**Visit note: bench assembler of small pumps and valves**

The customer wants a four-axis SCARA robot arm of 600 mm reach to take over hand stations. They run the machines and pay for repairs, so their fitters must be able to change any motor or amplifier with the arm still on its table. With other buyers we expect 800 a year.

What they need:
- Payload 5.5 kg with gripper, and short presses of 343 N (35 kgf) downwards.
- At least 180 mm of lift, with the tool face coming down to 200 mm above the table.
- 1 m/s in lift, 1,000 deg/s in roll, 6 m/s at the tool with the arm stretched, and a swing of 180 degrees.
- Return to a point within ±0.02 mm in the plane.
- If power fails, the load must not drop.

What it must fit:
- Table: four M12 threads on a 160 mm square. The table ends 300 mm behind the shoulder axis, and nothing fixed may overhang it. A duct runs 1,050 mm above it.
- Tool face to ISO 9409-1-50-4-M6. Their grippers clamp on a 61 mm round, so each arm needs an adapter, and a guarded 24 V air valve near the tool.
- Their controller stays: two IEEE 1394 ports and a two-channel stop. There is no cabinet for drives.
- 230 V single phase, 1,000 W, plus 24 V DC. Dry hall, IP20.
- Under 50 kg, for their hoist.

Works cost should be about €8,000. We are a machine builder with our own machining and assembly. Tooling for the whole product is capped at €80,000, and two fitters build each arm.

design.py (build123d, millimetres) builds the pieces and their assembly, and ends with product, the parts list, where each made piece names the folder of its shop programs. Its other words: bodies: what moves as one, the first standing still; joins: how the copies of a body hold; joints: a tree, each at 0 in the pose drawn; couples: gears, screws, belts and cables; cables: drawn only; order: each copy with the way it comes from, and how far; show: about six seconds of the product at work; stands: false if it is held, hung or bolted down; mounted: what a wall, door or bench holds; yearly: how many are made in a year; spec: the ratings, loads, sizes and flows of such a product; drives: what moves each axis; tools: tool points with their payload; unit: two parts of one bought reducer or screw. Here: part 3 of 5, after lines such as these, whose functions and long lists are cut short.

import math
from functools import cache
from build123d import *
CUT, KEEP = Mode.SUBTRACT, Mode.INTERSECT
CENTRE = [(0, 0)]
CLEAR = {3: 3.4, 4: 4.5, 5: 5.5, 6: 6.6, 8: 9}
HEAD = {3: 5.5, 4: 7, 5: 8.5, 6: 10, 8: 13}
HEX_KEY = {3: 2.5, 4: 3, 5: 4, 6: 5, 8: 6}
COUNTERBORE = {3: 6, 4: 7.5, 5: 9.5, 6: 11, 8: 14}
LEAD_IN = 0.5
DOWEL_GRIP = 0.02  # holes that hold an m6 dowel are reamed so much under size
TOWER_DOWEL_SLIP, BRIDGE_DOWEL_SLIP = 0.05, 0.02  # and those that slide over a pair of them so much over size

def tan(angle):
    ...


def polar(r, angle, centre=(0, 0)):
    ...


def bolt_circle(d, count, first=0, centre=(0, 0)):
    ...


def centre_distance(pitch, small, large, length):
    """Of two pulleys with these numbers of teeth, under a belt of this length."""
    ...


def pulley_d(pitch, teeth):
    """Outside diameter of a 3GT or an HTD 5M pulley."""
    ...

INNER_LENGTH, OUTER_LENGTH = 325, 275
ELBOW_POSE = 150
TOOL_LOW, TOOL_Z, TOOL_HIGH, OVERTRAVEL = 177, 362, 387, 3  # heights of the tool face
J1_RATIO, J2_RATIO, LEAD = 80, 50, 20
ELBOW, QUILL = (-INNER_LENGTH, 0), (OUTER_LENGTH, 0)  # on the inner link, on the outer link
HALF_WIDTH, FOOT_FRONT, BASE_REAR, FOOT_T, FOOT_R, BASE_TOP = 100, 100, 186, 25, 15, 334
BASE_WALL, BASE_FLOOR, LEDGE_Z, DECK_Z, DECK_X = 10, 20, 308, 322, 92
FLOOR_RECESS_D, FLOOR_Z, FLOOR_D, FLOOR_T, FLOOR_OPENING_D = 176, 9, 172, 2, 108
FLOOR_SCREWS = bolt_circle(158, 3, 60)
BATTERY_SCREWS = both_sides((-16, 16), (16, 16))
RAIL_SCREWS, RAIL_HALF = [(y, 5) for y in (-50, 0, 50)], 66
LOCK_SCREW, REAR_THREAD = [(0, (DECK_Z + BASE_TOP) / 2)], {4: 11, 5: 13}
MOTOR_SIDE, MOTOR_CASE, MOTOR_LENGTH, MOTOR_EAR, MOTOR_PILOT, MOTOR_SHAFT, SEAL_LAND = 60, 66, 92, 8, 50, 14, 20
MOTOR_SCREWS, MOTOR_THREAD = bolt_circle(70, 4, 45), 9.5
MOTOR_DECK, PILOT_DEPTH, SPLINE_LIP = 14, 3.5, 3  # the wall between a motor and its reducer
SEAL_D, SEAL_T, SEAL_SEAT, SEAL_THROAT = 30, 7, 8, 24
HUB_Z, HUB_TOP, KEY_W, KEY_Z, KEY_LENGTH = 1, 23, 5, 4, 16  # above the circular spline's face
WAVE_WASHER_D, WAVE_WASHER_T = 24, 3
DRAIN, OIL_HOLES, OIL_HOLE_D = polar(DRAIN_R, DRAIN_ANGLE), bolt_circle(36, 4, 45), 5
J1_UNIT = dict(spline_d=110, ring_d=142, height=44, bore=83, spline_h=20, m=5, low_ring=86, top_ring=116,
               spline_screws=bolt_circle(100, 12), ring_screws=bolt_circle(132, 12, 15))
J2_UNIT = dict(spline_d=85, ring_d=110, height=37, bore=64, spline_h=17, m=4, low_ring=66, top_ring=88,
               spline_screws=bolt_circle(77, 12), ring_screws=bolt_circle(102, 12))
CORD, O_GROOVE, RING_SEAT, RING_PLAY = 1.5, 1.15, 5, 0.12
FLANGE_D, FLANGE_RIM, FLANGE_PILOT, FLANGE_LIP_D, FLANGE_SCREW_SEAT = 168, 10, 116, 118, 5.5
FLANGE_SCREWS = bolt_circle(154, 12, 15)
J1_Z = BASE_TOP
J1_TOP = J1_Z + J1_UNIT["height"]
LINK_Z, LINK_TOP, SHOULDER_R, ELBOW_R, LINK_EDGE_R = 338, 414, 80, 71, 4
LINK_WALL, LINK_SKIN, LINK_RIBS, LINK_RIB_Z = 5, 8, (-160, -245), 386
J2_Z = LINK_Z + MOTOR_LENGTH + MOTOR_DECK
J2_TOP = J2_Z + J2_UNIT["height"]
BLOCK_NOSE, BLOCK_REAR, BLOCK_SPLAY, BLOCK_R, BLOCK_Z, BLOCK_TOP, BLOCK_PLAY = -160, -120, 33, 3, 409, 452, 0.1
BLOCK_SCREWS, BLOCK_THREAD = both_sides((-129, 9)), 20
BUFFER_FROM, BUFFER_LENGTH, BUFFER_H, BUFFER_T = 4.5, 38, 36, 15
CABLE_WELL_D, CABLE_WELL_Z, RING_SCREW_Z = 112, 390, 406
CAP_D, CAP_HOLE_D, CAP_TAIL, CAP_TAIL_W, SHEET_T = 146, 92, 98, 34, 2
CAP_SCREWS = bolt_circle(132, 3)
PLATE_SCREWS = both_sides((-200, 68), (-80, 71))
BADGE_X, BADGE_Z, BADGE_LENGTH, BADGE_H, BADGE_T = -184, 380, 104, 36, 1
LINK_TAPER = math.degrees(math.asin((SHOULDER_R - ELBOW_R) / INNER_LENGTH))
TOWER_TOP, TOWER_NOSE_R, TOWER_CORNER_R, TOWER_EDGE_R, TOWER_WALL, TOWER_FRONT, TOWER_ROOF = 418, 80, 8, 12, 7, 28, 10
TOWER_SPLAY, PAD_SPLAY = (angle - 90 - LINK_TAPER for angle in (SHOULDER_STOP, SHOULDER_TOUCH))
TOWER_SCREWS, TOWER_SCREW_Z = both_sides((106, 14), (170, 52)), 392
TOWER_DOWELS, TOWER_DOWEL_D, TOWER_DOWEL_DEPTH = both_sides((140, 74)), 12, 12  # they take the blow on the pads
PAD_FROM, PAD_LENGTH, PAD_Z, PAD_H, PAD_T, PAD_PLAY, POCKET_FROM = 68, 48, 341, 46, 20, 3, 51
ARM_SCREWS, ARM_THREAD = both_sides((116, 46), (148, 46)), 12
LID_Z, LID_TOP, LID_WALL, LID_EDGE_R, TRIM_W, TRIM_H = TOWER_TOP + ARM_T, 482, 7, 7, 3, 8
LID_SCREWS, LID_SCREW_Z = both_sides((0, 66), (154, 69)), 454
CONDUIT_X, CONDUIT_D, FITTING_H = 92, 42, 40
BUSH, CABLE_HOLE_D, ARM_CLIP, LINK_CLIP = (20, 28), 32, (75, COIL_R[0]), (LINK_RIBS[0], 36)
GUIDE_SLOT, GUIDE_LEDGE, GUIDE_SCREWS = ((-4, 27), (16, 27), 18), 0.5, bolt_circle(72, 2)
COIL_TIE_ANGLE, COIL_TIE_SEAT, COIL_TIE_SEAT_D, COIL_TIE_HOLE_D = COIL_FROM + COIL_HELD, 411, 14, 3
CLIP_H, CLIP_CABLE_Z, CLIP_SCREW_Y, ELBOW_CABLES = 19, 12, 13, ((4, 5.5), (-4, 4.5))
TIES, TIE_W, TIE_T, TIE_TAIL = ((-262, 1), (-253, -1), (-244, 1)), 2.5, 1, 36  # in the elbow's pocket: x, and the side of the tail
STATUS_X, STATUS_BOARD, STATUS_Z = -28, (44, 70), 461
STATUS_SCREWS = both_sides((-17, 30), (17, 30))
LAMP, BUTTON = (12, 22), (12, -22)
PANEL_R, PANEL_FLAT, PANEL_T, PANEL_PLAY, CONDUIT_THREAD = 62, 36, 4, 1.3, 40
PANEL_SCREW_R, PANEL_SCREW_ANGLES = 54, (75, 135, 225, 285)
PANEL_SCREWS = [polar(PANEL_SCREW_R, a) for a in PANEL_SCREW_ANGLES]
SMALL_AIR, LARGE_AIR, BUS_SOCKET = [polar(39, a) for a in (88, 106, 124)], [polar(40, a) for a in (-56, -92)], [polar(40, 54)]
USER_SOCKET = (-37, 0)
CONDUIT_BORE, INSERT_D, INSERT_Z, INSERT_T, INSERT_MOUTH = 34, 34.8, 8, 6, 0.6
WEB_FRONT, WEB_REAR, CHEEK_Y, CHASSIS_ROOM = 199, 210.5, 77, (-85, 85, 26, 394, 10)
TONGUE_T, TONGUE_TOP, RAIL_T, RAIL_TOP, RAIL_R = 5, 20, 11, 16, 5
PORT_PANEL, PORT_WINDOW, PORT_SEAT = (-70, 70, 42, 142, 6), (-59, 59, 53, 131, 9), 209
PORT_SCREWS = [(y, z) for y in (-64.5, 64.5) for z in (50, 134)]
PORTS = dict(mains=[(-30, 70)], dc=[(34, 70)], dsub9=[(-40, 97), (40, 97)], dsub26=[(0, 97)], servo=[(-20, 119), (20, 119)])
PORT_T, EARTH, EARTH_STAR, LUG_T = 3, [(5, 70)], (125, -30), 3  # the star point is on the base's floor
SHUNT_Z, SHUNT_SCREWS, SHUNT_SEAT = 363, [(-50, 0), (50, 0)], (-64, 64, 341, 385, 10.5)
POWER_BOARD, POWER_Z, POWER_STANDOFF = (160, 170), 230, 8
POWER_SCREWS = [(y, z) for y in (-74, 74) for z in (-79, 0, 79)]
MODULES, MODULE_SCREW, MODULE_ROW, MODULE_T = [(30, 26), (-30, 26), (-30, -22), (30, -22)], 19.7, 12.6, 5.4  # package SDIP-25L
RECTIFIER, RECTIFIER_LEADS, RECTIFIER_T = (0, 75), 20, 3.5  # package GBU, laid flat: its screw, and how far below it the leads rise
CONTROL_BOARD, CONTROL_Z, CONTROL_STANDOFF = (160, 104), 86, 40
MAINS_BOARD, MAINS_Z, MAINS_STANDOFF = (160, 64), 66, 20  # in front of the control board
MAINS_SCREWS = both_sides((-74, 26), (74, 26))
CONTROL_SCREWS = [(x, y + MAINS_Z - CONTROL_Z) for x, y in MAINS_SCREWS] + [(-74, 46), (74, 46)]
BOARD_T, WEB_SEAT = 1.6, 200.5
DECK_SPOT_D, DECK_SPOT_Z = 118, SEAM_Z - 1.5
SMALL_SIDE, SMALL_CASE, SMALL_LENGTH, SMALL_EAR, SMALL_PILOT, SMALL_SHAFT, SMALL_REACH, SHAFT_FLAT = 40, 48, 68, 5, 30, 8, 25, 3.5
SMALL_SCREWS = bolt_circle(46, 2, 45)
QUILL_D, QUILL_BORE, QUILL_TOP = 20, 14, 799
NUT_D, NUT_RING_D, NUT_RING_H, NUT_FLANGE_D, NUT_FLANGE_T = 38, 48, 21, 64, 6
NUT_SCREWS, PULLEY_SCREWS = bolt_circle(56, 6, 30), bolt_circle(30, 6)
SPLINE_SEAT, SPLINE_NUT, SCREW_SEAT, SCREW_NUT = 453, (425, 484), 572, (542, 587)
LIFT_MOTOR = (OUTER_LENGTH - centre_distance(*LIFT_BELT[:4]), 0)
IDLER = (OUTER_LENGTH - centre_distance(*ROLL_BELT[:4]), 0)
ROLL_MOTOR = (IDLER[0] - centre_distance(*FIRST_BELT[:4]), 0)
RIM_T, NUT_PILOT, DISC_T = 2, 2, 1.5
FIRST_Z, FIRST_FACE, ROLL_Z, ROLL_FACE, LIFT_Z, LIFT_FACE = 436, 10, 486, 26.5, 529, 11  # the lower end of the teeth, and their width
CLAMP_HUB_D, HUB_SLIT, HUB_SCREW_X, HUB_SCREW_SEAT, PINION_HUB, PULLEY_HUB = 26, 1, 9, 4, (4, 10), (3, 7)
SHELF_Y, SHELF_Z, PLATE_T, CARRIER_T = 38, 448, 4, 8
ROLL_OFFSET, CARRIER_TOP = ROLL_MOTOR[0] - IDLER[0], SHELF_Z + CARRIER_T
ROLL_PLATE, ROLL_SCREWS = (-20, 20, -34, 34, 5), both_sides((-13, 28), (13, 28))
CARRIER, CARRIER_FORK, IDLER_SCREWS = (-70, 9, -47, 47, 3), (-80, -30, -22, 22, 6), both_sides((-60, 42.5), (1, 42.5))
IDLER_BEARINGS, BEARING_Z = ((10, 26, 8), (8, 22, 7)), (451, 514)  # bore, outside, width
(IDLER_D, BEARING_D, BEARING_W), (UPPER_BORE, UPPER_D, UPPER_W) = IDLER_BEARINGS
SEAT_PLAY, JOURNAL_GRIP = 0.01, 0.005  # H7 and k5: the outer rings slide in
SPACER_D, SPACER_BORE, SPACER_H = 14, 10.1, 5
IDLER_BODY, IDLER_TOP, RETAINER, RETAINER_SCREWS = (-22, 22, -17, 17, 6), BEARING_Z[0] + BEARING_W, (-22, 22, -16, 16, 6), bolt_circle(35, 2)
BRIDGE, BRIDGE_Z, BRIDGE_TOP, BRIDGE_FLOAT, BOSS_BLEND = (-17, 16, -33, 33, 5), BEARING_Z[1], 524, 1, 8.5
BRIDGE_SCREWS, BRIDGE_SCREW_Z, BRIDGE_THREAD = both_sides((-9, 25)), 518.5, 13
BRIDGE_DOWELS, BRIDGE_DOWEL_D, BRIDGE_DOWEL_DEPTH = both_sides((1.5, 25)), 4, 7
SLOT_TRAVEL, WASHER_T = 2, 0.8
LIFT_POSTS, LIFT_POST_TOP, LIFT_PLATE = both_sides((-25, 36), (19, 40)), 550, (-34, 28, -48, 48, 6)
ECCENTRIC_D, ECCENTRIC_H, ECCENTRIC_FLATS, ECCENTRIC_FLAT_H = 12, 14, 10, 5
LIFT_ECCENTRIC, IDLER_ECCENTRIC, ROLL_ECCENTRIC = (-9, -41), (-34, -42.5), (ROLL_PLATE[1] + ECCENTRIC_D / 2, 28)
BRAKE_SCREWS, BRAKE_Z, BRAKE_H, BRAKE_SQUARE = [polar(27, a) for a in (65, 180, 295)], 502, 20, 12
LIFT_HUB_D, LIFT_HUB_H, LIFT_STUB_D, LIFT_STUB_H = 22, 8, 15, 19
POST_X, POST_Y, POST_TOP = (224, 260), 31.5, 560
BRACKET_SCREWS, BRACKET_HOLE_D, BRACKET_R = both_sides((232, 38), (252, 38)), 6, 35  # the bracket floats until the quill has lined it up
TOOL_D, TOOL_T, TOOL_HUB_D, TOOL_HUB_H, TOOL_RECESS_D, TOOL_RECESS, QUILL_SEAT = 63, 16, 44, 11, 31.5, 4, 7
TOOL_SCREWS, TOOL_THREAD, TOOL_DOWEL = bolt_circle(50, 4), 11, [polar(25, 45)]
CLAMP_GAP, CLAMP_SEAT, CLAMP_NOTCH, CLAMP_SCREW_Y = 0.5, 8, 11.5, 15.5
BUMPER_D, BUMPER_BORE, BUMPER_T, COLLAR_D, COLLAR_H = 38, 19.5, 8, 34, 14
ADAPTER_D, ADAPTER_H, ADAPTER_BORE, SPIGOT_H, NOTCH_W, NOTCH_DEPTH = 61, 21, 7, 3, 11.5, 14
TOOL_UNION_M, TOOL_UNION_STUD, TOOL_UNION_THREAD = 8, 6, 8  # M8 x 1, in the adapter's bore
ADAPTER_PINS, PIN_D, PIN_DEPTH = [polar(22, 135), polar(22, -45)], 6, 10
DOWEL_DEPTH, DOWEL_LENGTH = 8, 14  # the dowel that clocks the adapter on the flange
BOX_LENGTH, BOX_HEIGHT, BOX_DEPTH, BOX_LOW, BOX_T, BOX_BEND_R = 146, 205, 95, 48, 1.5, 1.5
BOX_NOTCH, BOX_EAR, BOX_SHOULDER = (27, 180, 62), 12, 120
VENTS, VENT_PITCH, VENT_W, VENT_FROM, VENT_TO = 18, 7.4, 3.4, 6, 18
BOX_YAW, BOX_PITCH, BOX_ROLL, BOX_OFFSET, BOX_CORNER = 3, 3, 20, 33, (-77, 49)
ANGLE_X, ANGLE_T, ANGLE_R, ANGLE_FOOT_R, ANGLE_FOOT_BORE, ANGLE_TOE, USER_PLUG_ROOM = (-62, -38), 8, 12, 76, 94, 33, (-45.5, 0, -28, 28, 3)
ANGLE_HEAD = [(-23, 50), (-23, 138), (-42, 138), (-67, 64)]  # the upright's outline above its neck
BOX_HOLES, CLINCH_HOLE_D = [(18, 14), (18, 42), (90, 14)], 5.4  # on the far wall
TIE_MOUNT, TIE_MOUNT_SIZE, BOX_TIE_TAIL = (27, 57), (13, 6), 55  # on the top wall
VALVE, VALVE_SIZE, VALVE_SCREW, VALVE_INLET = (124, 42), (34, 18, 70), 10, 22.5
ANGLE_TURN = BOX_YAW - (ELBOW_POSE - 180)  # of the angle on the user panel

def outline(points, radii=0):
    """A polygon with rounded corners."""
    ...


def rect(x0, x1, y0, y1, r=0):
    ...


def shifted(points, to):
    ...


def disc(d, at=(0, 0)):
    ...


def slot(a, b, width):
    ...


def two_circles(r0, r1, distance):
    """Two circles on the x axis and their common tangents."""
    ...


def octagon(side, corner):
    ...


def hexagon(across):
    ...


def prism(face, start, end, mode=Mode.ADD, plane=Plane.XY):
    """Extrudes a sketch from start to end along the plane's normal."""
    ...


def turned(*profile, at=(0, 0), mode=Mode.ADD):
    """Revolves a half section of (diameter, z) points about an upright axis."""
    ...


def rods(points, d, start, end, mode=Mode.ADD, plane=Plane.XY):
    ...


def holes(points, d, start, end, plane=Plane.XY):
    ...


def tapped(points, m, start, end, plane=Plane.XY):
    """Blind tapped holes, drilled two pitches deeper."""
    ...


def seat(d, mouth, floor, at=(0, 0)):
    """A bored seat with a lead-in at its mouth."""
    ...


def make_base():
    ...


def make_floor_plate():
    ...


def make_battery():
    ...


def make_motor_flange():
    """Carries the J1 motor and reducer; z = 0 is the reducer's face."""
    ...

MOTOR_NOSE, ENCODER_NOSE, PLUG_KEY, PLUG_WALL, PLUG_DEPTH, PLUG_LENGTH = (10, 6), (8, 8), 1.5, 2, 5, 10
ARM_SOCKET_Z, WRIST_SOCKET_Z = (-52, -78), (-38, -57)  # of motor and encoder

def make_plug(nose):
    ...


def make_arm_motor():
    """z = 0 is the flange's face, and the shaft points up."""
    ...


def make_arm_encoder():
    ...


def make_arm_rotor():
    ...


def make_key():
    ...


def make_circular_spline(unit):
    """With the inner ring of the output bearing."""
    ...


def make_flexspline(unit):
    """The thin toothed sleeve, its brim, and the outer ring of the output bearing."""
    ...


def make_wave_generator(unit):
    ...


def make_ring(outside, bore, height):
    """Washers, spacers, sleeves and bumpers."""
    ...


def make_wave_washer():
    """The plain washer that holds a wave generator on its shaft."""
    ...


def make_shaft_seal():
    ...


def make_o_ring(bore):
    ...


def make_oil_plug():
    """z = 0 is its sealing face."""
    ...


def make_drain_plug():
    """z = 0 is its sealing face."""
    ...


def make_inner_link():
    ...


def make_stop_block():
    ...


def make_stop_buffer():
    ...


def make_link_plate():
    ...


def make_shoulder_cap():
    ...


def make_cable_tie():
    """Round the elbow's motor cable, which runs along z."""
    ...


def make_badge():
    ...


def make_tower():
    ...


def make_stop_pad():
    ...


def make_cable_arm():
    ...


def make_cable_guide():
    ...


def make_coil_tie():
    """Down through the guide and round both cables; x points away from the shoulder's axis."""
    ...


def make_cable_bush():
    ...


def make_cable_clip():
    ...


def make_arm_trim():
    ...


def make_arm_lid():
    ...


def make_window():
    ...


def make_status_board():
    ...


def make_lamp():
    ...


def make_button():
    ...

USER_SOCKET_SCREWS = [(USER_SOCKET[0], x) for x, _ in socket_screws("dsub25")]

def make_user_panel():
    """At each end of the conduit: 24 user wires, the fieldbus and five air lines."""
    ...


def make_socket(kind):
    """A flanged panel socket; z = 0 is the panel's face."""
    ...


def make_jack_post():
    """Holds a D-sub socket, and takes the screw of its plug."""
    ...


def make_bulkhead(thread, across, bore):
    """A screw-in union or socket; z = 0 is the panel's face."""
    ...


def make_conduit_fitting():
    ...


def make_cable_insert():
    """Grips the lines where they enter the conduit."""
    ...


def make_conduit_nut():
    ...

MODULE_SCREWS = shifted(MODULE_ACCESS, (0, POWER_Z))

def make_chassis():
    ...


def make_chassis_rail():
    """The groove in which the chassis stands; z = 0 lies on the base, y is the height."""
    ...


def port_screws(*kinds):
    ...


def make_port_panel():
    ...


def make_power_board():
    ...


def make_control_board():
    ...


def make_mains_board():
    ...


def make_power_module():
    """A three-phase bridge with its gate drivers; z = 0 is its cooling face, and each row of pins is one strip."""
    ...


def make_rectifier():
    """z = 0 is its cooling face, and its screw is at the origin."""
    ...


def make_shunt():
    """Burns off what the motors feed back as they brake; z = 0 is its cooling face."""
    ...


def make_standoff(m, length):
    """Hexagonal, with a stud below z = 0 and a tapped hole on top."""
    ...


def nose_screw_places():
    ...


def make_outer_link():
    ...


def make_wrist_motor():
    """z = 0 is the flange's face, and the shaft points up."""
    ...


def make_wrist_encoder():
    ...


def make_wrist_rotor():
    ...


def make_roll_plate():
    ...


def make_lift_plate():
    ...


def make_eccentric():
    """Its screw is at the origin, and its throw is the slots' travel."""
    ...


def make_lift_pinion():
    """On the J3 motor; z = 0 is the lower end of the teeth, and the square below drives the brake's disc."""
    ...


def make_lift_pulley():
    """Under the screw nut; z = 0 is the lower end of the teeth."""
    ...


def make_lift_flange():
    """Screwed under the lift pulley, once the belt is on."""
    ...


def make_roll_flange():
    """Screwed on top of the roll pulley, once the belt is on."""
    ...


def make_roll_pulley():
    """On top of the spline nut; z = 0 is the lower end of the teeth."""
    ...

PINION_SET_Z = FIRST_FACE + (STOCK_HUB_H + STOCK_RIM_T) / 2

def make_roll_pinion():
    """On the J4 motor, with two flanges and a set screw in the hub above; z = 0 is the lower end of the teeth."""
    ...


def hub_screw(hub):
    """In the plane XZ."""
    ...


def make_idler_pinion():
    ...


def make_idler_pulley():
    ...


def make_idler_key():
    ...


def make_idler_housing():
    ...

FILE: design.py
def make_idler_bridge():
    """It comes off its dowels to change the roll belt."""
    with BuildPart() as part:
        prism(rect(*BRIDGE), BRIDGE_Z, BRIDGE_TOP)
        seat(UPPER_D + SEAT_PLAY, BRIDGE_Z, BRIDGE_Z + UPPER_W + BRIDGE_FLOAT)
        holes(CENTRE, UPPER_D - 4, BRIDGE_Z, BRIDGE_TOP)
        holes(BRIDGE_SCREWS, CLEAR[5], BRIDGE_Z, BRIDGE_TOP)
        holes(BRIDGE_SCREWS, COUNTERBORE[5], BRIDGE_SCREW_Z, BRIDGE_TOP)
        holes(BRIDGE_DOWELS, BRIDGE_DOWEL_D + BRIDGE_DOWEL_SLIP, BRIDGE_Z, BRIDGE_TOP)
    return part.part


def make_retainer():
    with BuildPart() as part:
        prism(rect(*RETAINER), 0, SHEET_T)
        holes(CENTRE, BEARING_D - 3, 0, SHEET_T)
        holes(RETAINER_SCREWS, CLEAR[3], 0, SHEET_T)
    return part.part


def make_idler_spacer():
    return make_ring(SPACER_D, SPACER_BORE, SPACER_H)


def make_belt(pitch, small, large, length, width):
    """The small pulley is at the origin, the large one along x. Only the back is drawn, without the teeth."""
    r0, r1, distance = pulley_d(pitch, small) / 2, pulley_d(pitch, large) / 2, centre_distance(pitch, small, large, length)
    back = {3: 1.25, 5: 1.7}[pitch]
    with BuildPart() as part:
        prism(two_circles(r0 + back, r1 + back, distance), 0, width)
        prism(two_circles(r0, r1, distance), 0, width, CUT)
    return part.part


def make_brake():
    with BuildPart() as part:
        turned((18, 0), (46, 0), (46, BRAKE_H - 3), (62, BRAKE_H - 3), (62, BRAKE_H), (18, BRAKE_H), (18, 14.05), (39, 14.05), (39, 9.95), (18, 9.95))
        holes(BRAKE_SCREWS, CLEAR[3], 0, BRAKE_H)
    return part.part


def make_brake_disc():
    with BuildPart() as part:
        rods(CENTRE, 38, 10, 14)
        prism(octagon(BRAKE_SQUARE, 0.1), 10, 14, CUT)
    return part.part


def bracket_plan():
    side = [(POST_X[0] + 2, 45), (POST_X[1] - 3, 43), (OUTER_LENGTH + BRACKET_R, 29)]
    return outline([*[(x, -y) for x, y in side], *side[::-1]], [4, 10, 16, 16, 10, 4])


def make_nut_bracket():
    with BuildPart() as part:
        prism(bracket_plan(), POST_TOP, SCREW_SEAT)
        seat(NUT_RING_D, SCREW_SEAT, POST_TOP, QUILL)
        holes(shifted(NUT_SCREWS, QUILL), 4, POST_TOP, SCREW_SEAT)
        holes(BRACKET_SCREWS, BRACKET_HOLE_D, POST_TOP, SCREW_SEAT)
    return part.part


def nut_races(play):
    """The two ball rows of a nut's support bearing, from below; z = 0 is the flange's seat."""
    return [(NUT_D + play + bulge, z + dz) for z in (-15, -3) for bulge, dz in ((0, -2), (4, 0), (0, 2))]


def make_nut_ring():
    d = NUT_RING_D - 0.02
    with BuildPart() as part:
        turned((NUT_D + 0.1, -NUT_RING_H), *nut_races(0.1), (NUT_D + 0.1, NUT_FLANGE_T), (NUT_FLANGE_D, NUT_FLANGE_T), (NUT_FLANGE_D, 0), (d, 0),
               (d, LEAD_IN - NUT_RING_H), (d - 1, -NUT_RING_H))
        holes(NUT_SCREWS, CLEAR[4], 0, NUT_FLANGE_T)
    return part.part


def nut_body(ends, seat_z):
    low, high = (z - seat_z for z in ends)
    turned((QUILL_D + 0.06, low), (NUT_D - 0.02, low), *nut_races(-0.02), (NUT_D - 0.02, high), (QUILL_D + 0.06, high))
    return low, high


SPLINE_GROOVES = bolt_circle(QUILL_D + 1.2, 3, 60)


def make_spline_nut():
    with BuildPart() as part:
        low, high = nut_body(SPLINE_NUT, SPLINE_SEAT)
        rods(SPLINE_GROOVES, 3.12, low, high)  # its three rows of balls
        holes(PULLEY_SCREWS, 4, high, high - 9)
    return part.part


def make_screw_nut():
    with BuildPart() as part:
        low, high = nut_body(SCREW_NUT, SCREW_SEAT)
        holes(PULLEY_SCREWS, 4, low, low + 9)
    return part.part


def make_quill():
    """Hollow, with three straight ball grooves and the helical one, which runs out at the top; z = 0 is its lower end."""
    length, start, d = QUILL_TOP - TOOL_Z - QUILL_SEAT, 30, QUILL_D - 0.01
    helix = Edge.make_helix(LEAD, LEAD, QUILL_D / 2 + 0.7)
    turn = Solid.sweep(Face(Wire.make_circle(1.6, Plane(helix @ 0, z_dir=helix % 0))), helix, is_frenet=True)
    with BuildPart() as part:
        turned((0, 0), (d - 2, 0), (d, 1), (d, length - LEAD_IN), (d - 1, length), (0, length))
        for k in range((length - start) // LEAD + 1):
            add(Pos(0, 0, start + k * LEAD) * Rot(0, 0, 60) * turn, mode=CUT)
        holes(SPLINE_GROOVES, 3.2, 0, length)
        holes(CENTRE, QUILL_BORE, 0, length)
    return part.part


def make_bumper():
    return make_ring(BUMPER_D, BUMPER_BORE, BUMPER_T)


def make_collar():
    with BuildPart() as part:
        rods(CENTRE, COLLAR_D, 0, COLLAR_H)
        holes(CENTRE, QUILL_D, 0, COLLAR_H)
        prism(rect(0, COLLAR_D, -0.75, 0.75), 0, COLLAR_H, CUT)
        holes([(13.5, COLLAR_H / 2)], 5.8, 4, COLLAR_D, Plane.XZ)
        holes([(13.5, COLLAR_H / 2)], CLEAR[3], 0, COLLAR_D, Plane.XZ)
        holes([(13.5, COLLAR_H / 2)], 3, -COLLAR_D, 0, Plane.XZ)
    return part.part


# ================================================================ tool flange and adapter
CLAMP_SCREWS = [(y, TOOL_T + TOOL_HUB_H / 2) for y in (CLAMP_SCREW_Y, -CLAMP_SCREW_Y)]
KEY_SCREW, KEY_BALL_D, KEY_BALL_R = [(0, TOOL_T + TOOL_HUB_H / 2)], 3, 10.5  # presses a ball into one of the quill's grooves


def make_tool_flange():
    """z = 0 is the tool face. Half of the hub is cut away for the clamp."""
    top = TOOL_T + TOOL_HUB_H
    with BuildPart() as part:
        turned((0, 0), (TOOL_D - 2, 0), (TOOL_D, 1), (TOOL_D, TOOL_T - 1), (TOOL_D - 2, TOOL_T), (TOOL_HUB_D, TOOL_T), (TOOL_HUB_D, top), (0, top))
        seat(TOOL_RECESS_D, 0, TOOL_RECESS)
        seat(QUILL_D, top, QUILL_SEAT)
        holes(CENTRE, QUILL_BORE, 0, top)
        prism(rect(-CLAMP_GAP, TOOL_D, -TOOL_D, TOOL_D), TOOL_T, top, CUT)
        tapped(TOOL_SCREWS, 6, 0, TOOL_THREAD)
        holes(TOOL_DOWEL, PIN_D, 0, DOWEL_DEPTH)
        holes(CLAMP_SCREWS + KEY_SCREW, 4, -TOOL_D, 0, Plane.YZ)
    return part.part


def clamp_plan():
    with BuildSketch() as sketch:
        Circle(TOOL_HUB_D / 2)
        add(rect(CLAMP_GAP, TOOL_D, -TOOL_D, TOOL_D), mode=KEEP)
        add(disc(QUILL_D), mode=CUT)
    return sketch.face()

def make_flange_clamp():
    with BuildPart() as part:
        prism(clamp_plan(), TOOL_T + 0.2, TOOL_T + TOOL_HUB_H)
        for side in (1, -1):
            prism(rect(CLAMP_SEAT, TOOL_D, *sorted((side * CLAMP_NOTCH, side * TOOL_D))), TOOL_T, TOOL_T + TOOL_HUB_H, CUT)
        holes(CLAMP_SCREWS, CLEAR[4], 0, TOOL_D, Plane.YZ)
    return part.part


def adapter_notches():
    return [slot((x, y), (1.5 * x, 1.5 * y), NOTCH_W) for x, y in TOOL_SCREWS]


def make_tool_adapter():
    """z = 0 lies on the tool face."""
    spigot = TOOL_RECESS_D - 0.05
    with BuildPart() as part:
        turned((ADAPTER_BORE, -ADAPTER_H), (ADAPTER_D - 1, -ADAPTER_H), (ADAPTER_D, LEAD_IN - ADAPTER_H), (ADAPTER_D, -1.5), (ADAPTER_D - 3, 0),
               (spigot, 0), (spigot, SPIGOT_H - LEAD_IN), (spigot - 1, SPIGOT_H), (ADAPTER_BORE, SPIGOT_H))
        holes(CENTRE, TOOL_UNION_M, -ADAPTER_H, TOOL_UNION_THREAD - ADAPTER_H)
        for face in adapter_notches():
            prism(face, -ADAPTER_H, NOTCH_DEPTH - ADAPTER_H, CUT)
        holes(TOOL_SCREWS, CLEAR[6], -ADAPTER_H, 0)
        holes(ADAPTER_PINS, PIN_D - DOWEL_GRIP, -ADAPTER_H, PIN_DEPTH - ADAPTER_H)
        holes(TOOL_DOWEL, PIN_D - DOWEL_GRIP, 0, -DOWEL_DEPTH)
    return part.part


def make_tool_union():
    """Takes the tool's air from the hollow quill; z = 0 is its sealing face."""
    with BuildPart() as part:
        rods(CENTRE, TOOL_UNION_M, -TOOL_UNION_STUD, 0)
        prism(hexagon(10), 0, 3)
        rods(CENTRE, 7, 3, 5)
        holes(CENTRE, 4, -TOOL_UNION_STUD, 5)
    return part.part


# ================================================================ the user's valve box
def bend_section(r, t, angle=90):
    """A bend that starts at the origin heading along x and turns toward y; the sheet lies between y = 0 and t."""
    centre = (0, r + t)
    with BuildSketch() as sketch:
        with BuildLine():
            CenterArc(centre, r + t, -90, angle)
            CenterArc(centre, r, -90, angle)
            Line((0, 0), (0, t))
            Line(polar(r, angle - 90, centre), polar(r + t, angle - 90, centre))
        make_face()
    return sketch.face()


BOX_EDGE = BOX_BEND_R + BOX_T
BOX_GAP, BOX_SEAM = BOX_EDGE + 1, 0.5  # the bends stop short of the corners; the long walls close over the short ones
ANGLE_HOLES = [polar(v, -BOX_ROLL, polar(u, 90 - BOX_ROLL, BOX_CORNER)) for u, v in BOX_HOLES]
VALVE_SCREWS = [(VALVE[0] + side * VALVE_SCREW, VALVE[1]) for side in (1, -1)]


def box_walls():
    """Each wall's outline, as distance along the back plate's edge and height."""
    a, x, y = BOX_T + BOX_SEAM, BOX_LENGTH - BOX_T - BOX_SEAM, BOX_HEIGHT
    left, right, notch = BOX_NOTCH
    return dict(near=[(0, BOX_EDGE), (y, BOX_EDGE), (y, BOX_DEPTH), (right, BOX_DEPTH), (right, notch), (left, notch), (left, BOX_DEPTH), (0, BOX_DEPTH)],
                far=[(0, BOX_EDGE), (y, BOX_EDGE), (y, BOX_DEPTH), (BOX_SHOULDER, BOX_DEPTH), (0, BOX_LOW)],
                bottom=[(a, BOX_EDGE), (x, BOX_EDGE), (x, BOX_LOW), (BOX_EAR, BOX_LOW), (BOX_EAR, BOX_DEPTH), (a, BOX_DEPTH)],
                top=[(a, BOX_EDGE), (x, BOX_EDGE), (x, BOX_DEPTH), (a, BOX_DEPTH)])


def box_vents():
    first = (BOX_LENGTH - (VENTS - 1) * VENT_PITCH) / 2
    return [((first + k * VENT_PITCH, VENT_FROM + VENT_W / 2), (first + k * VENT_PITCH, VENT_TO - VENT_W / 2)) for k in range(VENTS)]


def make_valve_box():
    """The back plate lies on z = 0."""
    walls, bend = box_walls(), bend_section(BOX_BEND_R, BOX_T)
    with BuildPart() as part:
        prism(rect(BOX_EDGE, BOX_LENGTH - BOX_EDGE, BOX_GAP, BOX_HEIGHT - BOX_GAP), 0, BOX_T)
        prism(rect(BOX_GAP, BOX_LENGTH - BOX_GAP, BOX_EDGE, BOX_HEIGHT - BOX_EDGE), 0, BOX_T)
        for x, face in ((BOX_LENGTH - BOX_EDGE, bend), (BOX_EDGE, bend.mirror(Plane.YZ))):
            prism(Pos(x, 0) * face, -BOX_GAP, BOX_GAP - BOX_HEIGHT, plane=Plane.XZ)
        for y, face in ((BOX_HEIGHT - BOX_EDGE, bend), (BOX_EDGE, bend.mirror(Plane.YZ))):
            prism(Pos(y, 0) * face, BOX_GAP, BOX_LENGTH - BOX_GAP, plane=Plane.YZ)
        prism(outline(walls["near"]), 0, BOX_T, plane=Plane.YZ)
        prism(outline(walls["far"]), BOX_LENGTH - BOX_T, BOX_LENGTH, plane=Plane.YZ)
        prism(outline(walls["bottom"]), 0, -BOX_T, plane=Plane.XZ)
        prism(outline(walls["top"]), BOX_T - BOX_HEIGHT, -BOX_HEIGHT, plane=Plane.XZ)
        prism(Sketch([slot(a, b, VENT_W) for a, b in box_vents()]), 0, -BOX_HEIGHT, CUT, Plane.XZ)
        holes(BOX_HOLES, CLINCH_HOLE_D, BOX_LENGTH - BOX_T, BOX_LENGTH, Plane.YZ)
        holes(VALVE_SCREWS, CLEAR[4], BOX_LENGTH - BOX_T, BOX_LENGTH, Plane.YZ)
    return part.part


ANGLE_BEND = 90 - BOX_PITCH
ANGLE_HEEL = (ANGLE_R + ANGLE_T) * tan(ANGLE_BEND / 2)
ANGLE_FOOT_HOLES = [polar(PANEL_SCREW_R, a - ANGLE_TURN) for a in PANEL_SCREW_ANGLES[:3]]
ANGLE_UPRIGHT = [(ANGLE_X[0], ANGLE_HEEL), (ANGLE_X[1], ANGLE_HEEL), (ANGLE_X[1], 2 * ANGLE_HEEL), *ANGLE_HEAD, (ANGLE_X[0], 2 * ANGLE_HEEL)]
ANGLE_FACE = Pos(0, -BOX_OFFSET, 0) * Rot(BOX_PITCH, 0, 0)  # the box lies on its y = 0


def angle_foot():
    r, heel = ANGLE_FOOT_R, ANGLE_HEEL - BOX_OFFSET
    with BuildSketch() as sketch:
        Circle(r)
        Circle(ANGLE_FOOT_BORE / 2, mode=CUT)
        add(outline([(0, 0), polar(2 * r, ANGLE_TOE), (-r, 2 * r), (-r, 0)]), mode=KEEP)
        add(outline([(ANGLE_X[0], heel), (ANGLE_X[1], heel), (ANGLE_X[1], 0), (-r, 0)]))
        add(Rot(0, 0, -ANGLE_TURN) * rect(*USER_PLUG_ROOM), mode=CUT)
        fillet(sketch.vertices().group_by(Axis.X)[-1], 10)
    return sketch.face()


def make_box_angle():
    """The foot lies on z = 0, about the elbow's axis."""
    upright_plane = Plane(ANGLE_FACE * Plane.XZ.location)
    with BuildPart() as part:
        prism(angle_foot(), 0, ANGLE_T)
        prism(Pos(ANGLE_HEEL - BOX_OFFSET, 0) * bend_section(ANGLE_R, ANGLE_T, ANGLE_BEND).mirror(Plane.YZ), *ANGLE_X, plane=Plane.YZ)
        prism(outline(ANGLE_UPRIGHT), 0, -ANGLE_T, plane=upright_plane)
        holes(ANGLE_FOOT_HOLES, CLEAR[4], 0, ANGLE_T)
        holes(ANGLE_HOLES, CLEAR[4], 0, -ANGLE_T, upright_plane)
    return part.part


def make_valve():
    """z = 0 is its foot. The inlet is in its side; the two outlets on its far end wait for a gripper."""
    w, h, length = VALVE_SIZE
    with BuildPart() as part:
        prism(rect(-w / 2, w / 2, -h / 2, h / 2, 3), 0, length)
        holes([(VALVE_SCREW, 0), (-VALVE_SCREW, 0)], 4, 0, 9)
        holes([(9, 0), (-9, 0)], 8, length, length - 13)
        holes([(0, VALVE_INLET)], 8, -w / 2, 13 - w / 2, Plane.YZ)
    return part.part


def make_tie_mount():
    half, height = TIE_MOUNT_SIZE[0] / 2, TIE_MOUNT_SIZE[1]
    with BuildPart() as part:
        prism(rect(-half, half, -half, half, 1), 0, height)
        prism(rect(-2, 2, -half, half), 2, 4, CUT)
    return part.part


def make_box_tie():
    """Through the tie mount, with its tail left long."""
    half, height = TIE_MOUNT_SIZE[0] / 2, TIE_MOUNT_SIZE[1]
    with BuildPart() as part:
        prism(rect(-half - TIE_T, half + TIE_T, 4 - TIE_T, height + TIE_T, TIE_T), -TIE_W / 2, TIE_W / 2, plane=Plane.YZ)
        prism(rect(-2.5, 2.5, height, height + 4.5), -TIE_W, TIE_W, plane=Plane.YZ)
        prism(rect(-TIE_T / 2, TIE_T / 2, height, height + BOX_TIE_TAIL), -TIE_W / 2, TIE_W / 2, plane=Plane.YZ)
        prism(rect(-half, half, 4, height), -TIE_W, TIE_W, CUT, Plane.YZ)
    return part.part


# ================================================================ standard parts
def shank(m, length):
    return [(0, -length), (m - 0.24 * m, -length), (m, 0.12 * m - length)]


@cache
def make_cap_screw(m, length):
    with BuildPart() as part:
        turned(*shank(m, length), (m, 0), (HEAD[m], 0), (HEAD[m], 0.9 * m), (0.9 * HEAD[m], m), (0, m))
        prism(hexagon(HEX_KEY[m]), 0.45 * m, m, CUT)
    return part.part


@cache
def make_button_screw(m, length):
    d, h = 1.9 * m, 0.55 * m
    with BuildPart() as part:
        turned(*shank(m, length), (m, 0), (d, 0), (d, 0.15 * h), (0.9 * d, 0.4 * h), (0.68 * d, 0.76 * h), (0.41 * d, h), (0, h))
        prism(hexagon(m / 2 + 0.5), 0.4 * h, h, CUT)
    return part.part


@cache
def make_countersunk_screw(m, length):
    with BuildPart() as part:
        turned(*shank(m, length), (m, -0.62 * m), (2.24 * m, 0), (0, 0))
        prism(hexagon(m / 2 + 0.5), -0.44 * m, 0, CUT)
    return part.part


@cache
def make_set_screw(m, length):
    with BuildPart() as part:
        turned(*shank(m, length), (m, 0), (0, 0))
        prism(hexagon(m / 2), -0.39 * length, 0, CUT)
    return part.part


def make_dowel(d, length):
    with BuildPart() as part:
        turned((0, 0), (0.8 * d, 0), (d, 0.1 * d), (d, length - 0.1 * d), (0.8 * d, length), (0, length))
    return part.part


def make_ball(d):
    with BuildPart() as part:
        Sphere(d / 2)
    return part.part


def make_nut():
    with BuildPart() as part:
        prism(hexagon(7), 0, 3.2)
        holes(CENTRE, 4, 0, 3.2)
    return part.part


def make_clinch_nut():
    with BuildPart() as part:
        turned((4, -0.9), (CLINCH_HOLE_D, -0.9), (CLINCH_HOLE_D, 0), (7.9, 0), (7.9, 2), (4, 2))
    return part.part


def make_bearing_ring(size, inner):
    """The outer ring's balls are drawn as one rib that runs in the inner ring's groove."""
    bore, outside, w = size
    land = round(0.32 * (outside - bore), 1)
    rim, shield, groove = bore + land, outside - land, bore + land - 1.9
    with BuildPart() as part:
        if inner:
            turned((bore, 0), (rim, 0), (rim, w / 2 - 2), (groove, w / 2 - 1), (groove, w / 2 + 1), (rim, w / 2 + 2), (rim, w), (bore, w))
        else:
            turned((rim + 0.1, 0.3), (shield, 0.3), (shield, 0), (outside, 0), (outside, w), (shield, w), (shield, w - 0.3), (rim + 0.1, w - 0.3),
                   (rim + 0.1, w / 2 + 2), (groove + 0.1, w / 2 + 1), (groove + 0.1, w / 2 - 1), (rim + 0.1, w / 2 - 2))
    return part.part


# ================================================================ places
OUTER = Location((*ELBOW, 0), (0, 0, ELBOW_POSE - 180))
QUILL_AXIS = OUTER * Pos(*QUILL) * Rot(0, 0, 180 - ELBOW_POSE)
OVER, TO_X, QUARTER = Rot(180, 0, 0), Rot(0, 90, 0), Rot(0, 0, 90)
PANEL_STANDOFF, BRAKE_STANDOFF = 80, LIFT_POST_TOP - BRAKE_Z - BRAKE_H
LID_PANEL, TOP_PANEL = Pos(CONDUIT_X, 0, LID_TOP), OUTER * Pos(0, 0, DECK_SPOT_Z + PANEL_STANDOFF)
PANELS = [panel * Pos(0, 0, PANEL_T) for panel in (LID_PANEL, TOP_PANEL)]
ARM_MOTORS = [Pos(0, 0, J1_Z - MOTOR_DECK), Pos(*ELBOW, J2_Z - MOTOR_DECK)]
UNITS = [Pos(0, 0, J1_Z), Pos(*ELBOW, J2_Z)]
WRIST_MOTORS = [OUTER * Pos(*LIFT_MOTOR, LIFT_POST_TOP + PLATE_T) * QUARTER * OVER, OUTER * Pos(*ROLL_MOTOR, CARRIER_TOP + PLATE_T) * QUARTER * OVER]
LIFT_AXIS, ROLL_AXIS, IDLER_AXIS = (OUTER * Pos(*at) for at in (LIFT_MOTOR, ROLL_MOTOR, IDLER))
MOTOR_PLUGS, ENCODER_PLUGS = ([motor * Pos((side - k * less) / 2 + PLUG_DEPTH, 0, heights[k]) * Plane.YZ.location for motors, side, less, heights in
                               ((ARM_MOTORS, MOTOR_SIDE, 2, ARM_SOCKET_Z), (WRIST_MOTORS, SMALL_SIDE, 1, WRIST_SOCKET_Z)) for motor in motors] for k in (0, 1))
BOX_MOUNT = PANELS[1] * Rot(0, 0, ANGLE_TURN)
BOX = BOX_MOUNT * ANGLE_FACE * Pos(BOX_CORNER[0], -BOX_LENGTH, BOX_CORNER[1]) * Rot(0, BOX_ROLL, 0) * Plane.YZ.location
FAR_WALL = BOX * Plane.YZ.location
VALVE_FOOT = FAR_WALL * Pos(*VALVE, BOX_LENGTH - BOX_T) * OVER
REAR = Plane.YZ.location
STROKE = (TOOL_LOW - TOOL_Z, TOOL_HIGH - TOOL_Z)
TOP_BUMPER_Z = SCREW_NUT[1] - STROKE[0] + OVERTRAVEL
COLLAR = QUILL_AXIS * Pos(0, 0, TOP_BUMPER_Z + BUMPER_T)


def inward(x, z):
    """Looks from the chassis into the base."""
    return Plane((x, 0, z), x_dir=(0, -1, 0), z_dir=(-1, 0, 0)).location


POWER, CONTROL = inward(WEB_SEAT - POWER_STANDOFF, POWER_Z), inward(WEB_SEAT - CONTROL_STANDOFF, CONTROL_Z)
MAINS = inward(WEB_SEAT - CONTROL_STANDOFF - BOARD_T - MAINS_STANDOFF, MAINS_Z)


def down(points, z, frame=Location()):
    return [frame * Pos(x, y, z) for x, y in points]


def up(points, z, frame=Location()):
    return [frame * Pos(x, y, z) * OVER for x, y in points]


def copies_of(piece, places):
    return [place * piece for place in places]


PLATE_SLOTS = down(LIFT_POSTS, LIFT_POST_TOP + PLATE_T, LIFT_AXIS) + down(ROLL_SCREWS, CARRIER_TOP + PLATE_T, ROLL_AXIS)
IDLER_SLOTS = down(IDLER_SCREWS, CARRIER_TOP, IDLER_AXIS)
ECCENTRICS = [LIFT_AXIS * Pos(*LIFT_ECCENTRIC, LIFT_POST_TOP), IDLER_AXIS * Pos(*IDLER_ECCENTRIC, SHELF_Z), ROLL_AXIS * Pos(*ROLL_ECCENTRIC, CARRIER_TOP)]
TIE_PLACES = [Plane((x, 0, MOTOR_PLUGS[1].position.Z), x_dir=(0, 0, 1), z_dir=(-side, 0, 0)).location for x, side in TIES]
VALVE_PORTS = down([(9, 0), (-9, 0)], VALVE_SIZE[2], VALVE_FOOT) + [VALVE_FOOT * Pos(-VALVE_SIZE[0] / 2, 0, VALVE_INLET) * Rot(0, -90, 0)]
CLIPS = [Pos(*ARM_CLIP, LID_Z), Pos(*LINK_CLIP, LINK_RIB_Z) * Rot(0, 180, 0)]
IDLER_PULLEY, IDLER_PINION = IDLER_AXIS * Pos(0, 0, FIRST_Z), IDLER_AXIS * Pos(0, 0, ROLL_Z) * QUARTER
BOX_TIE = BOX * Plane.XZ.location * Pos(*TIE_MOUNT, BOX_T - BOX_HEIGHT)
FLANGE_KEY = QUILL_AXIS * Pos(0, 0, TOOL_Z + KEY_SCREW[0][1]) * Rot(0, -90, 0)
EARTH_LUGS = [REAR * Pos(*EARTH[0], PORT_SEAT) * OVER, Pos(*EARTH_STAR, BASE_FLOOR)]


def on_link_side(side):
    y = SHOULDER_R - (BADGE_Z - LINK_Z) * tan(1)
    return Rot(0, 0, side * LINK_TAPER) * Plane((BADGE_X, side * y, BADGE_Z), x_dir=(1, 0, 0), z_dir=(0, side, tan(1))).location


def on_block_face(side):
    middle = polar(BUFFER_FROM + BUFFER_LENGTH / 2, side * BLOCK_SPLAY, (BLOCK_NOSE, 0))
    return Plane((*middle, BLOCK_TOP - BUFFER_H / 2), x_dir=(*polar(1, side * BLOCK_SPLAY), 0), z_dir=(*polar(1, side * (BLOCK_SPLAY + 90)), 0)).location


def on_tower_face(side):
    z = PAD_Z + PAD_H / 2
    origin = (SHOULDER_R + PAD_T - (z - BASE_TOP) * tan(1), side * (PAD_FROM + PAD_LENGTH / 2), z)
    return Rot(0, 0, -side * PAD_SPLAY) * Plane(origin, x_dir=(0, 1, 0), z_dir=(-1, 0, -tan(1))).location


def in_hub(pulley, hub):
    return pulley * Plane.XZ.location * Pos(*hub_screw(hub), HUB_SCREW_SEAT)


if __name__ == "__main__":
    cap, button, countersunk, set_screw = make_cap_screw, make_button_screw, make_countersunk_screw, make_set_screw
    status_screws = shifted(STATUS_SCREWS, (STATUS_X, 0))
    port_face = PORT_SEAT + PORT_T
    user_posts = [p for panel in PANELS for p in down(USER_SOCKET_SCREWS, 1, panel)]
    board_screws = down(POWER_SCREWS, BOARD_T, POWER) + down(CONTROL_SCREWS[4:], BOARD_T, CONTROL) + down(MAINS_SCREWS, BOARD_T, MAINS)
    assembly = Compound(children=[
        Location() * make_base(),  # Base-1
        Pos(0, 0, FLOOR_Z - FLOOR_T) * make_floor_plate(),  # Floor plate-1
        *copies_of(button(4, 10), up(FLOOR_SCREWS, FLOOR_Z - FLOOR_T)),  # Floor screw
        Pos(0, 0, FLOOR_Z) * make_battery(),  # Battery-1
        *copies_of(button(4, 8), up(BATTERY_SCREWS, FLOOR_Z - FLOOR_T)),  # Battery screw
        UNITS[0] * make_motor_flange(),  # Motor flange-1
        *copies_of(cap(5, 16), down(FLANGE_SCREWS, J1_Z - FLANGE_SCREW_SEAT)),  # Motor flange screw
        *copies_of(make_arm_motor(), ARM_MOTORS),  # Arm motor
        *copies_of(make_arm_encoder(), ARM_MOTORS),  # Arm encoder
        *copies_of(make_arm_rotor(), ARM_MOTORS),  # Arm rotor
        *copies_of(make_key(), ARM_MOTORS),  # Key
        *copies_of(cap(5, 16), [p for motor in ARM_MOTORS for p in up(MOTOR_SCREWS, -MOTOR_EAR, motor)]),  # Arm motor screw
        *copies_of(make_shaft_seal(), [unit * Pos(0, 0, -SEAL_SEAT) for unit in UNITS]),  # Shaft seal
        *copies_of(make_wave_washer(), [unit * Pos(0, 0, HUB_TOP) for unit in UNITS]),  # Wave washer
        *copies_of(cap(5, 12), [unit * Pos(0, 0, HUB_TOP + WAVE_WASHER_T) for unit in UNITS]),  # Wave screw
        UNITS[0] * make_circular_spline(J1_UNIT),  # Shoulder circular spline-1
        UNITS[0] * make_flexspline(J1_UNIT),  # Shoulder flexspline-1
        UNITS[0] * make_wave_generator(J1_UNIT),  # Shoulder wave generator-1
        Pos(0, 0, J1_Z + O_GROOVE / 2) * make_o_ring(J1_UNIT["low_ring"]),  # Shoulder lower O-ring-1
        Pos(0, 0, J1_TOP - O_GROOVE / 2) * make_o_ring(J1_UNIT["top_ring"]),  # Shoulder upper O-ring-1
        *copies_of(cap(5, 30), up(J1_UNIT["spline_screws"], J1_Z - MOTOR_DECK)),  # Shoulder spline screw
        *copies_of(cap(5, 40), down(J1_UNIT["ring_screws"], RING_SCREW_Z)),  # Shoulder ring screw
        Location() * make_inner_link(),  # Inner link-1
        Pos(0, 0, LINK_Z - SHEET_T) * make_link_plate(),  # Link plate-1
        *copies_of(countersunk(3, 8), up(PLATE_SCREWS, LINK_Z - SHEET_T)),  # Link plate screw
        Pos(0, 0, LINK_TOP - SHEET_T) * make_shoulder_cap(),  # Shoulder cap-1
        *copies_of(countersunk(3, 8), down(CAP_SCREWS, LINK_TOP)),  # Shoulder cap screw
        *copies_of(make_badge(), [on_link_side(-1), on_link_side(1)]),  # Badge plate
        Location() * make_stop_block(),  # Stop block-1
        *copies_of(make_stop_buffer(), [on_block_face(-1), on_block_face(1)]),  # Stop buffer
        *copies_of(cap(8, 60), down(BLOCK_SCREWS, BLOCK_TOP)),  # Stop screw
        UNITS[1] * make_circular_spline(J2_UNIT),  # Elbow circular spline-1
        UNITS[1] * Rot(0, 0, ELBOW_POSE - 180) * make_flexspline(J2_UNIT),  # Elbow flexspline-1
        UNITS[1] * make_wave_generator(J2_UNIT),  # Elbow wave generator-1
        Pos(*ELBOW, J2_Z + O_GROOVE / 2) * make_o_ring(J2_UNIT["low_ring"]),  # Elbow lower O-ring-1
        Pos(*ELBOW, J2_TOP - O_GROOVE / 2) * make_o_ring(J2_UNIT["top_ring"]),  # Elbow upper O-ring-1
        *copies_of(cap(4, 25), up(J2_UNIT["spline_screws"], 4.5 - MOTOR_DECK, UNITS[1])),  # Elbow spline screw
        *copies_of(cap(4, 20), down(J2_UNIT["ring_screws"], DECK_SPOT_Z, OUTER)),  # Elbow ring screw
        *copies_of(make_oil_plug(), [Pos(0, 0, CABLE_WELL_Z), OUTER * Pos(0, 0, DECK_SPOT_Z)]),  # Oil plug
        *copies_of(make_drain_plug(), [p for motor in ARM_MOTORS for p in up([DRAIN], 0, motor)]),  # Drain plug
        *copies_of(make_plug(MOTOR_NOSE), MOTOR_PLUGS),  # Motor plug
        *copies_of(make_plug(ENCODER_NOSE), ENCODER_PLUGS),  # Encoder plug
        *copies_of(make_cable_tie(), TIE_PLACES),  # Cable tie
        Location() * make_tower(),  # Tower-1
        *copies_of(cap(8, 70), down(TOWER_SCREWS, TOWER_SCREW_Z)),  # Tower screw
        *copies_of(make_dowel(TOWER_DOWEL_D, 24), up(TOWER_DOWELS, BASE_TOP + TOWER_DOWEL_DEPTH)),  # Tower dowel
        *copies_of(make_stop_pad(), [on_tower_face(-1), on_tower_face(1)]),  # Stop pad
        Pos(0, 0, TOWER_TOP) * make_cable_arm(),  # Cable arm-1
        *copies_of(cap(6, 16), down(ARM_SCREWS, LID_Z)),  # Cable arm screw
        Location() * make_cable_guide(),  # Cable guide-1
        *copies_of(button(4, 16), down(GUIDE_SCREWS, LID_Z)),  # Guide screw
        Rot(0, 0, COIL_TIE_ANGLE) * make_coil_tie(),  # Coil tie-1
        Pos(*BUSH, TOWER_TOP) * make_cable_bush(),  # Cable bush-1
        *copies_of(make_cable_clip(), CLIPS),  # Cable clip
        *copies_of(cap(4, 25), [clip * Pos(0, CLIP_SCREW_Y, CLIP_H) for clip in CLIPS]),  # Clip screw
        Pos(0, 0, LID_Z) * make_arm_trim(),  # Arm trim-1
        Location() * make_arm_lid(),  # Arm lid-1
        *copies_of(cap(5, 35), down(LID_SCREWS, LID_SCREW_Z)),  # Lid screw
        Pos(STATUS_X, 0, STATUS_Z) * make_status_board(),  # Status board-1
        *copies_of(button(3, 6), up(status_screws, STATUS_Z)),  # Status board screw
        Pos(0, 0, LID_TOP - SHEET_T) * make_window(),  # Display window-1
        Pos(*LAMP, LID_TOP) * make_lamp(),  # Status lamp-1
        Pos(*BUTTON, LID_TOP) * make_button(),  # Brake release button-1
        *copies_of(make_user_panel(), [LID_PANEL, TOP_PANEL]),  # User panel
        *copies_of(button(4, 10), down(PANEL_SCREWS, 0, PANELS[0]) + down(PANEL_SCREWS[3:], 0, PANELS[1])),  # User panel screw
        *copies_of(make_conduit_fitting(), PANELS),  # Conduit fitting
        *copies_of(make_cable_insert(), [panel * Pos(0, 0, INSERT_Z) for panel in PANELS]),  # Cable insert
        *copies_of(make_conduit_nut(), [LID_PANEL, TOP_PANEL]),  # Conduit nut
        *copies_of(make_socket("dsub25"), [panel * Pos(*USER_SOCKET) * QUARTER for panel in PANELS]),  # User socket
        *copies_of(make_jack_post(), user_posts + down(port_screws("dsub9", "dsub26"), port_face + 1, REAR)),  # Jack post
        *copies_of(make_bulkhead(8, 10, 4), [p for panel in PANELS for p in down(SMALL_AIR, 0, panel)] + VALVE_PORTS),  # Small air union
        *copies_of(make_bulkhead(10, 12, 6), [p for panel in PANELS for p in down(LARGE_AIR, 0, panel)]),  # Large air union
        *copies_of(make_bulkhead(12, 14, 7), [p for panel in PANELS for p in down(BUS_SOCKET, 0, panel)]),  # Fieldbus socket
        Location() * make_chassis(),  # Amplifier chassis-1
        REAR * Pos(0, 0, BASE_REAR) * make_chassis_rail(),  # Chassis rail-1
        *copies_of(cap(4, 20), down(RAIL_SCREWS, BASE_REAR + RAIL_T, REAR)),  # Rail screw
        *copies_of(cap(5, 30), down(LOCK_SCREW, WEB_REAR - 4, REAR)),  # Lock screw
        REAR * Pos(0, 0, PORT_SEAT) * make_port_panel(),  # Port panel-1
        *copies_of(button(4, 10), down(PORT_SCREWS, port_face, REAR)),  # Port panel screw
        *copies_of(make_socket("mains"), down(PORTS["mains"], port_face, REAR)),  # Mains inlet
        *copies_of(make_socket("dc"), down(PORTS["dc"], port_face, REAR)),  # DC inlet
        *copies_of(make_socket("dsub9"), down(PORTS["dsub9"], port_face, REAR)),  # Nine pin socket
        *copies_of(make_socket("dsub26"), down(PORTS["dsub26"], port_face, REAR)),  # IO socket
        *copies_of(make_socket("servo"), down(PORTS["servo"], port_face, REAR)),  # Servo port
        *copies_of(button(3, 6), down(port_screws("mains", "dc", "servo"), port_face + 1, REAR)),  # Socket screw
        *copies_of(button(4, 12), down(EARTH, port_face, REAR)),  # Earth screw
        *copies_of(make_ring(8, 4.3, LUG_T), EARTH_LUGS),  # Earth lug
        EARTH_LUGS[0] * Pos(0, 0, LUG_T) * make_nut(),  # Earth nut-1
        EARTH_LUGS[1] * Pos(0, 0, LUG_T) * cap(4, 10),  # Star point screw-1
        inward(WEB_SEAT, SHUNT_Z) * make_shunt(),  # Shunt regulator-1
        *copies_of(cap(3, 8), down(SHUNT_SCREWS, 3.5, inward(WEB_SEAT, SHUNT_Z))),  # Shunt screw

        *copies_of(make_power_module(), down(MODULES, 0, inward(WEB_SEAT, POWER_Z))),  # Power module
        *copies_of(cap(3, 10), down(MODULE_SCREWS, MODULE_T, inward(WEB_SEAT, 0))),  # Module screw
        inward(WEB_SEAT, POWER_Z) * Pos(*RECTIFIER) * make_rectifier(),  # Rectifier-1
        inward(WEB_SEAT, POWER_Z) * Pos(*RECTIFIER, RECTIFIER_T) * cap(3, 8),  # Rectifier screw-1
        *copies_of(make_standoff(3, POWER_STANDOFF), down(POWER_SCREWS, -POWER_STANDOFF, POWER)),  # Power standoff
        POWER * make_power_board(),  # Power board-1
        *copies_of(make_standoff(3, CONTROL_STANDOFF), down(CONTROL_SCREWS, -CONTROL_STANDOFF, CONTROL)),  # Control standoff
        CONTROL * make_control_board(),  # Control board-1
        *copies_of(make_standoff(3, MAINS_STANDOFF), down(MAINS_SCREWS, -MAINS_STANDOFF, MAINS)),  # Mains standoff
        MAINS * make_mains_board(),  # Mains board-1
        *copies_of(button(3, 6), board_screws),  # Board screw
        OUTER * make_outer_link(),  # Outer link-1
        *copies_of(button(4, 6), [OUTER * plane.location for plane in nose_screw_places()]),  # Nose screw
        *copies_of(make_nut_ring(), [OUTER * Pos(*QUILL, z) for z in (SPLINE_SEAT, SCREW_SEAT)]),  # Nut bearing
        *copies_of(cap(4, 16), [p for z in (SPLINE_SEAT, SCREW_SEAT) for p in down(NUT_SCREWS, z + NUT_FLANGE_T, OUTER * Pos(*QUILL))]),  # Nut bearing screw
        QUILL_AXIS * Pos(0, 0, SPLINE_SEAT) * make_spline_nut(),  # Spline nut-1
        QUILL_AXIS * Pos(0, 0, SCREW_SEAT) * make_screw_nut(),  # Screw nut-1
        QUILL_AXIS * Pos(0, 0, ROLL_Z) * make_roll_pulley(),  # Roll pulley-1
        QUILL_AXIS * Pos(0, 0, ROLL_Z + ROLL_FACE) * make_roll_flange(),  # Roll pulley flange-1
        *copies_of(cap(4, 35), down(PULLEY_SCREWS, ROLL_Z + ROLL_FACE + DISC_T, QUILL_AXIS)),  # Roll pulley screw
        QUILL_AXIS * Pos(0, 0, LIFT_Z) * make_lift_pulley(),  # Lift pulley-1
        QUILL_AXIS * Pos(0, 0, LIFT_Z - DISC_T) * make_lift_flange(),  # Lift pulley flange-1
        *copies_of(cap(4, 20), up(PULLEY_SCREWS, LIFT_Z - DISC_T, QUILL_AXIS)),  # Lift pulley screw
        OUTER * make_nut_bracket(),  # Nut bracket-1
        *copies_of(cap(5, 20), down(BRACKET_SCREWS, SCREW_SEAT, OUTER)),  # Bracket screw
        *copies_of(make_wrist_motor(), WRIST_MOTORS),  # Wrist motor
        *copies_of(make_wrist_encoder(), WRIST_MOTORS),  # Wrist encoder
        *copies_of(make_wrist_rotor(), WRIST_MOTORS),  # Wrist rotor
        *copies_of(cap(4, 10), [p for motor in WRIST_MOTORS for p in up(SMALL_SCREWS, -SMALL_EAR, motor)]),  # Wrist motor screw
        LIFT_AXIS * Pos(0, 0, LIFT_POST_TOP) * make_lift_plate(),  # Lift motor plate-1
        ROLL_AXIS * Pos(0, 0, CARRIER_TOP) * make_roll_plate(),  # Roll motor plate-1
        *copies_of(make_ring(9, 4.3, WASHER_T), PLATE_SLOTS + IDLER_SLOTS),  # Slot washer
        *copies_of(cap(4, 12), [slot_place * Pos(0, 0, WASHER_T) for slot_place in PLATE_SLOTS]),  # Motor plate screw
        *copies_of(make_eccentric(), ECCENTRICS),  # Tension eccentric
        *copies_of(cap(4, 20), [place * Pos(0, 0, ECCENTRIC_H) for place in ECCENTRICS]),  # Eccentric screw
        LIFT_AXIS * Pos(0, 0, LIFT_Z) * QUARTER * make_lift_pinion(),  # Lift pinion-1
        ROLL_AXIS * Pos(0, 0, FIRST_Z) * QUARTER * make_roll_pinion(),  # Roll pinion-1
        IDLER_PULLEY * make_idler_pulley(),  # Idler pulley-1
        IDLER_PINION * make_idler_pinion(),  # Idler pinion-1
        LIFT_AXIS * QUARTER * Pos(SHAFT_FLAT + 6, 0, LIFT_Z + LIFT_FACE + LIFT_HUB_H / 2) * TO_X * set_screw(4, 6),  # Set screw-1
        ROLL_AXIS * QUARTER * Pos(SHAFT_FLAT + 6, 0, FIRST_Z + PINION_SET_Z) * TO_X * set_screw(4, 6),  # Set screw-2
        in_hub(IDLER_PULLEY, PULLEY_HUB) * cap(3, 12),  # Pulley hub screw-1
        in_hub(IDLER_PINION, PINION_HUB) * cap(4, 12),  # Pinion hub screw-1
        IDLER_AXIS * make_idler_key(),  # Idler key-1
        LIFT_AXIS * Pos(0, 0, BRAKE_Z) * make_brake(),  # Brake-1
        LIFT_AXIS * Pos(0, 0, BRAKE_Z) * make_brake_disc(),  # Brake disc-1
        *copies_of(make_standoff(3, BRAKE_STANDOFF), up(BRAKE_SCREWS, LIFT_POST_TOP, LIFT_AXIS)),  # Brake standoff
        *copies_of(cap(3, 8), up(BRAKE_SCREWS, BRAKE_Z + BRAKE_H - 3, LIFT_AXIS)),  # Brake screw
        IDLER_AXIS * make_idler_housing(),  # Idler housing-1
        *copies_of(cap(4, 16), [slot_place * Pos(0, 0, WASHER_T) for slot_place in IDLER_SLOTS]),  # Idler housing screw
        IDLER_AXIS * Pos(0, 0, BEARING_Z[0]) * make_bearing_ring(IDLER_BEARINGS[0], False),  # Idler bearing outer-1
        IDLER_AXIS * Pos(0, 0, BEARING_Z[0]) * make_bearing_ring(IDLER_BEARINGS[0], True),  # Idler bearing inner-1
        IDLER_AXIS * Pos(0, 0, BEARING_Z[1]) * make_bearing_ring(IDLER_BEARINGS[1], False),  # Bridge bearing outer-1
        IDLER_AXIS * Pos(0, 0, BEARING_Z[1]) * make_bearing_ring(IDLER_BEARINGS[1], True),  # Bridge bearing inner-1
        IDLER_AXIS * make_idler_bridge(),  # Idler bridge-1
        *copies_of(cap(5, 16), down(BRIDGE_SCREWS, BRIDGE_SCREW_Z, IDLER_AXIS)),  # Bridge screw
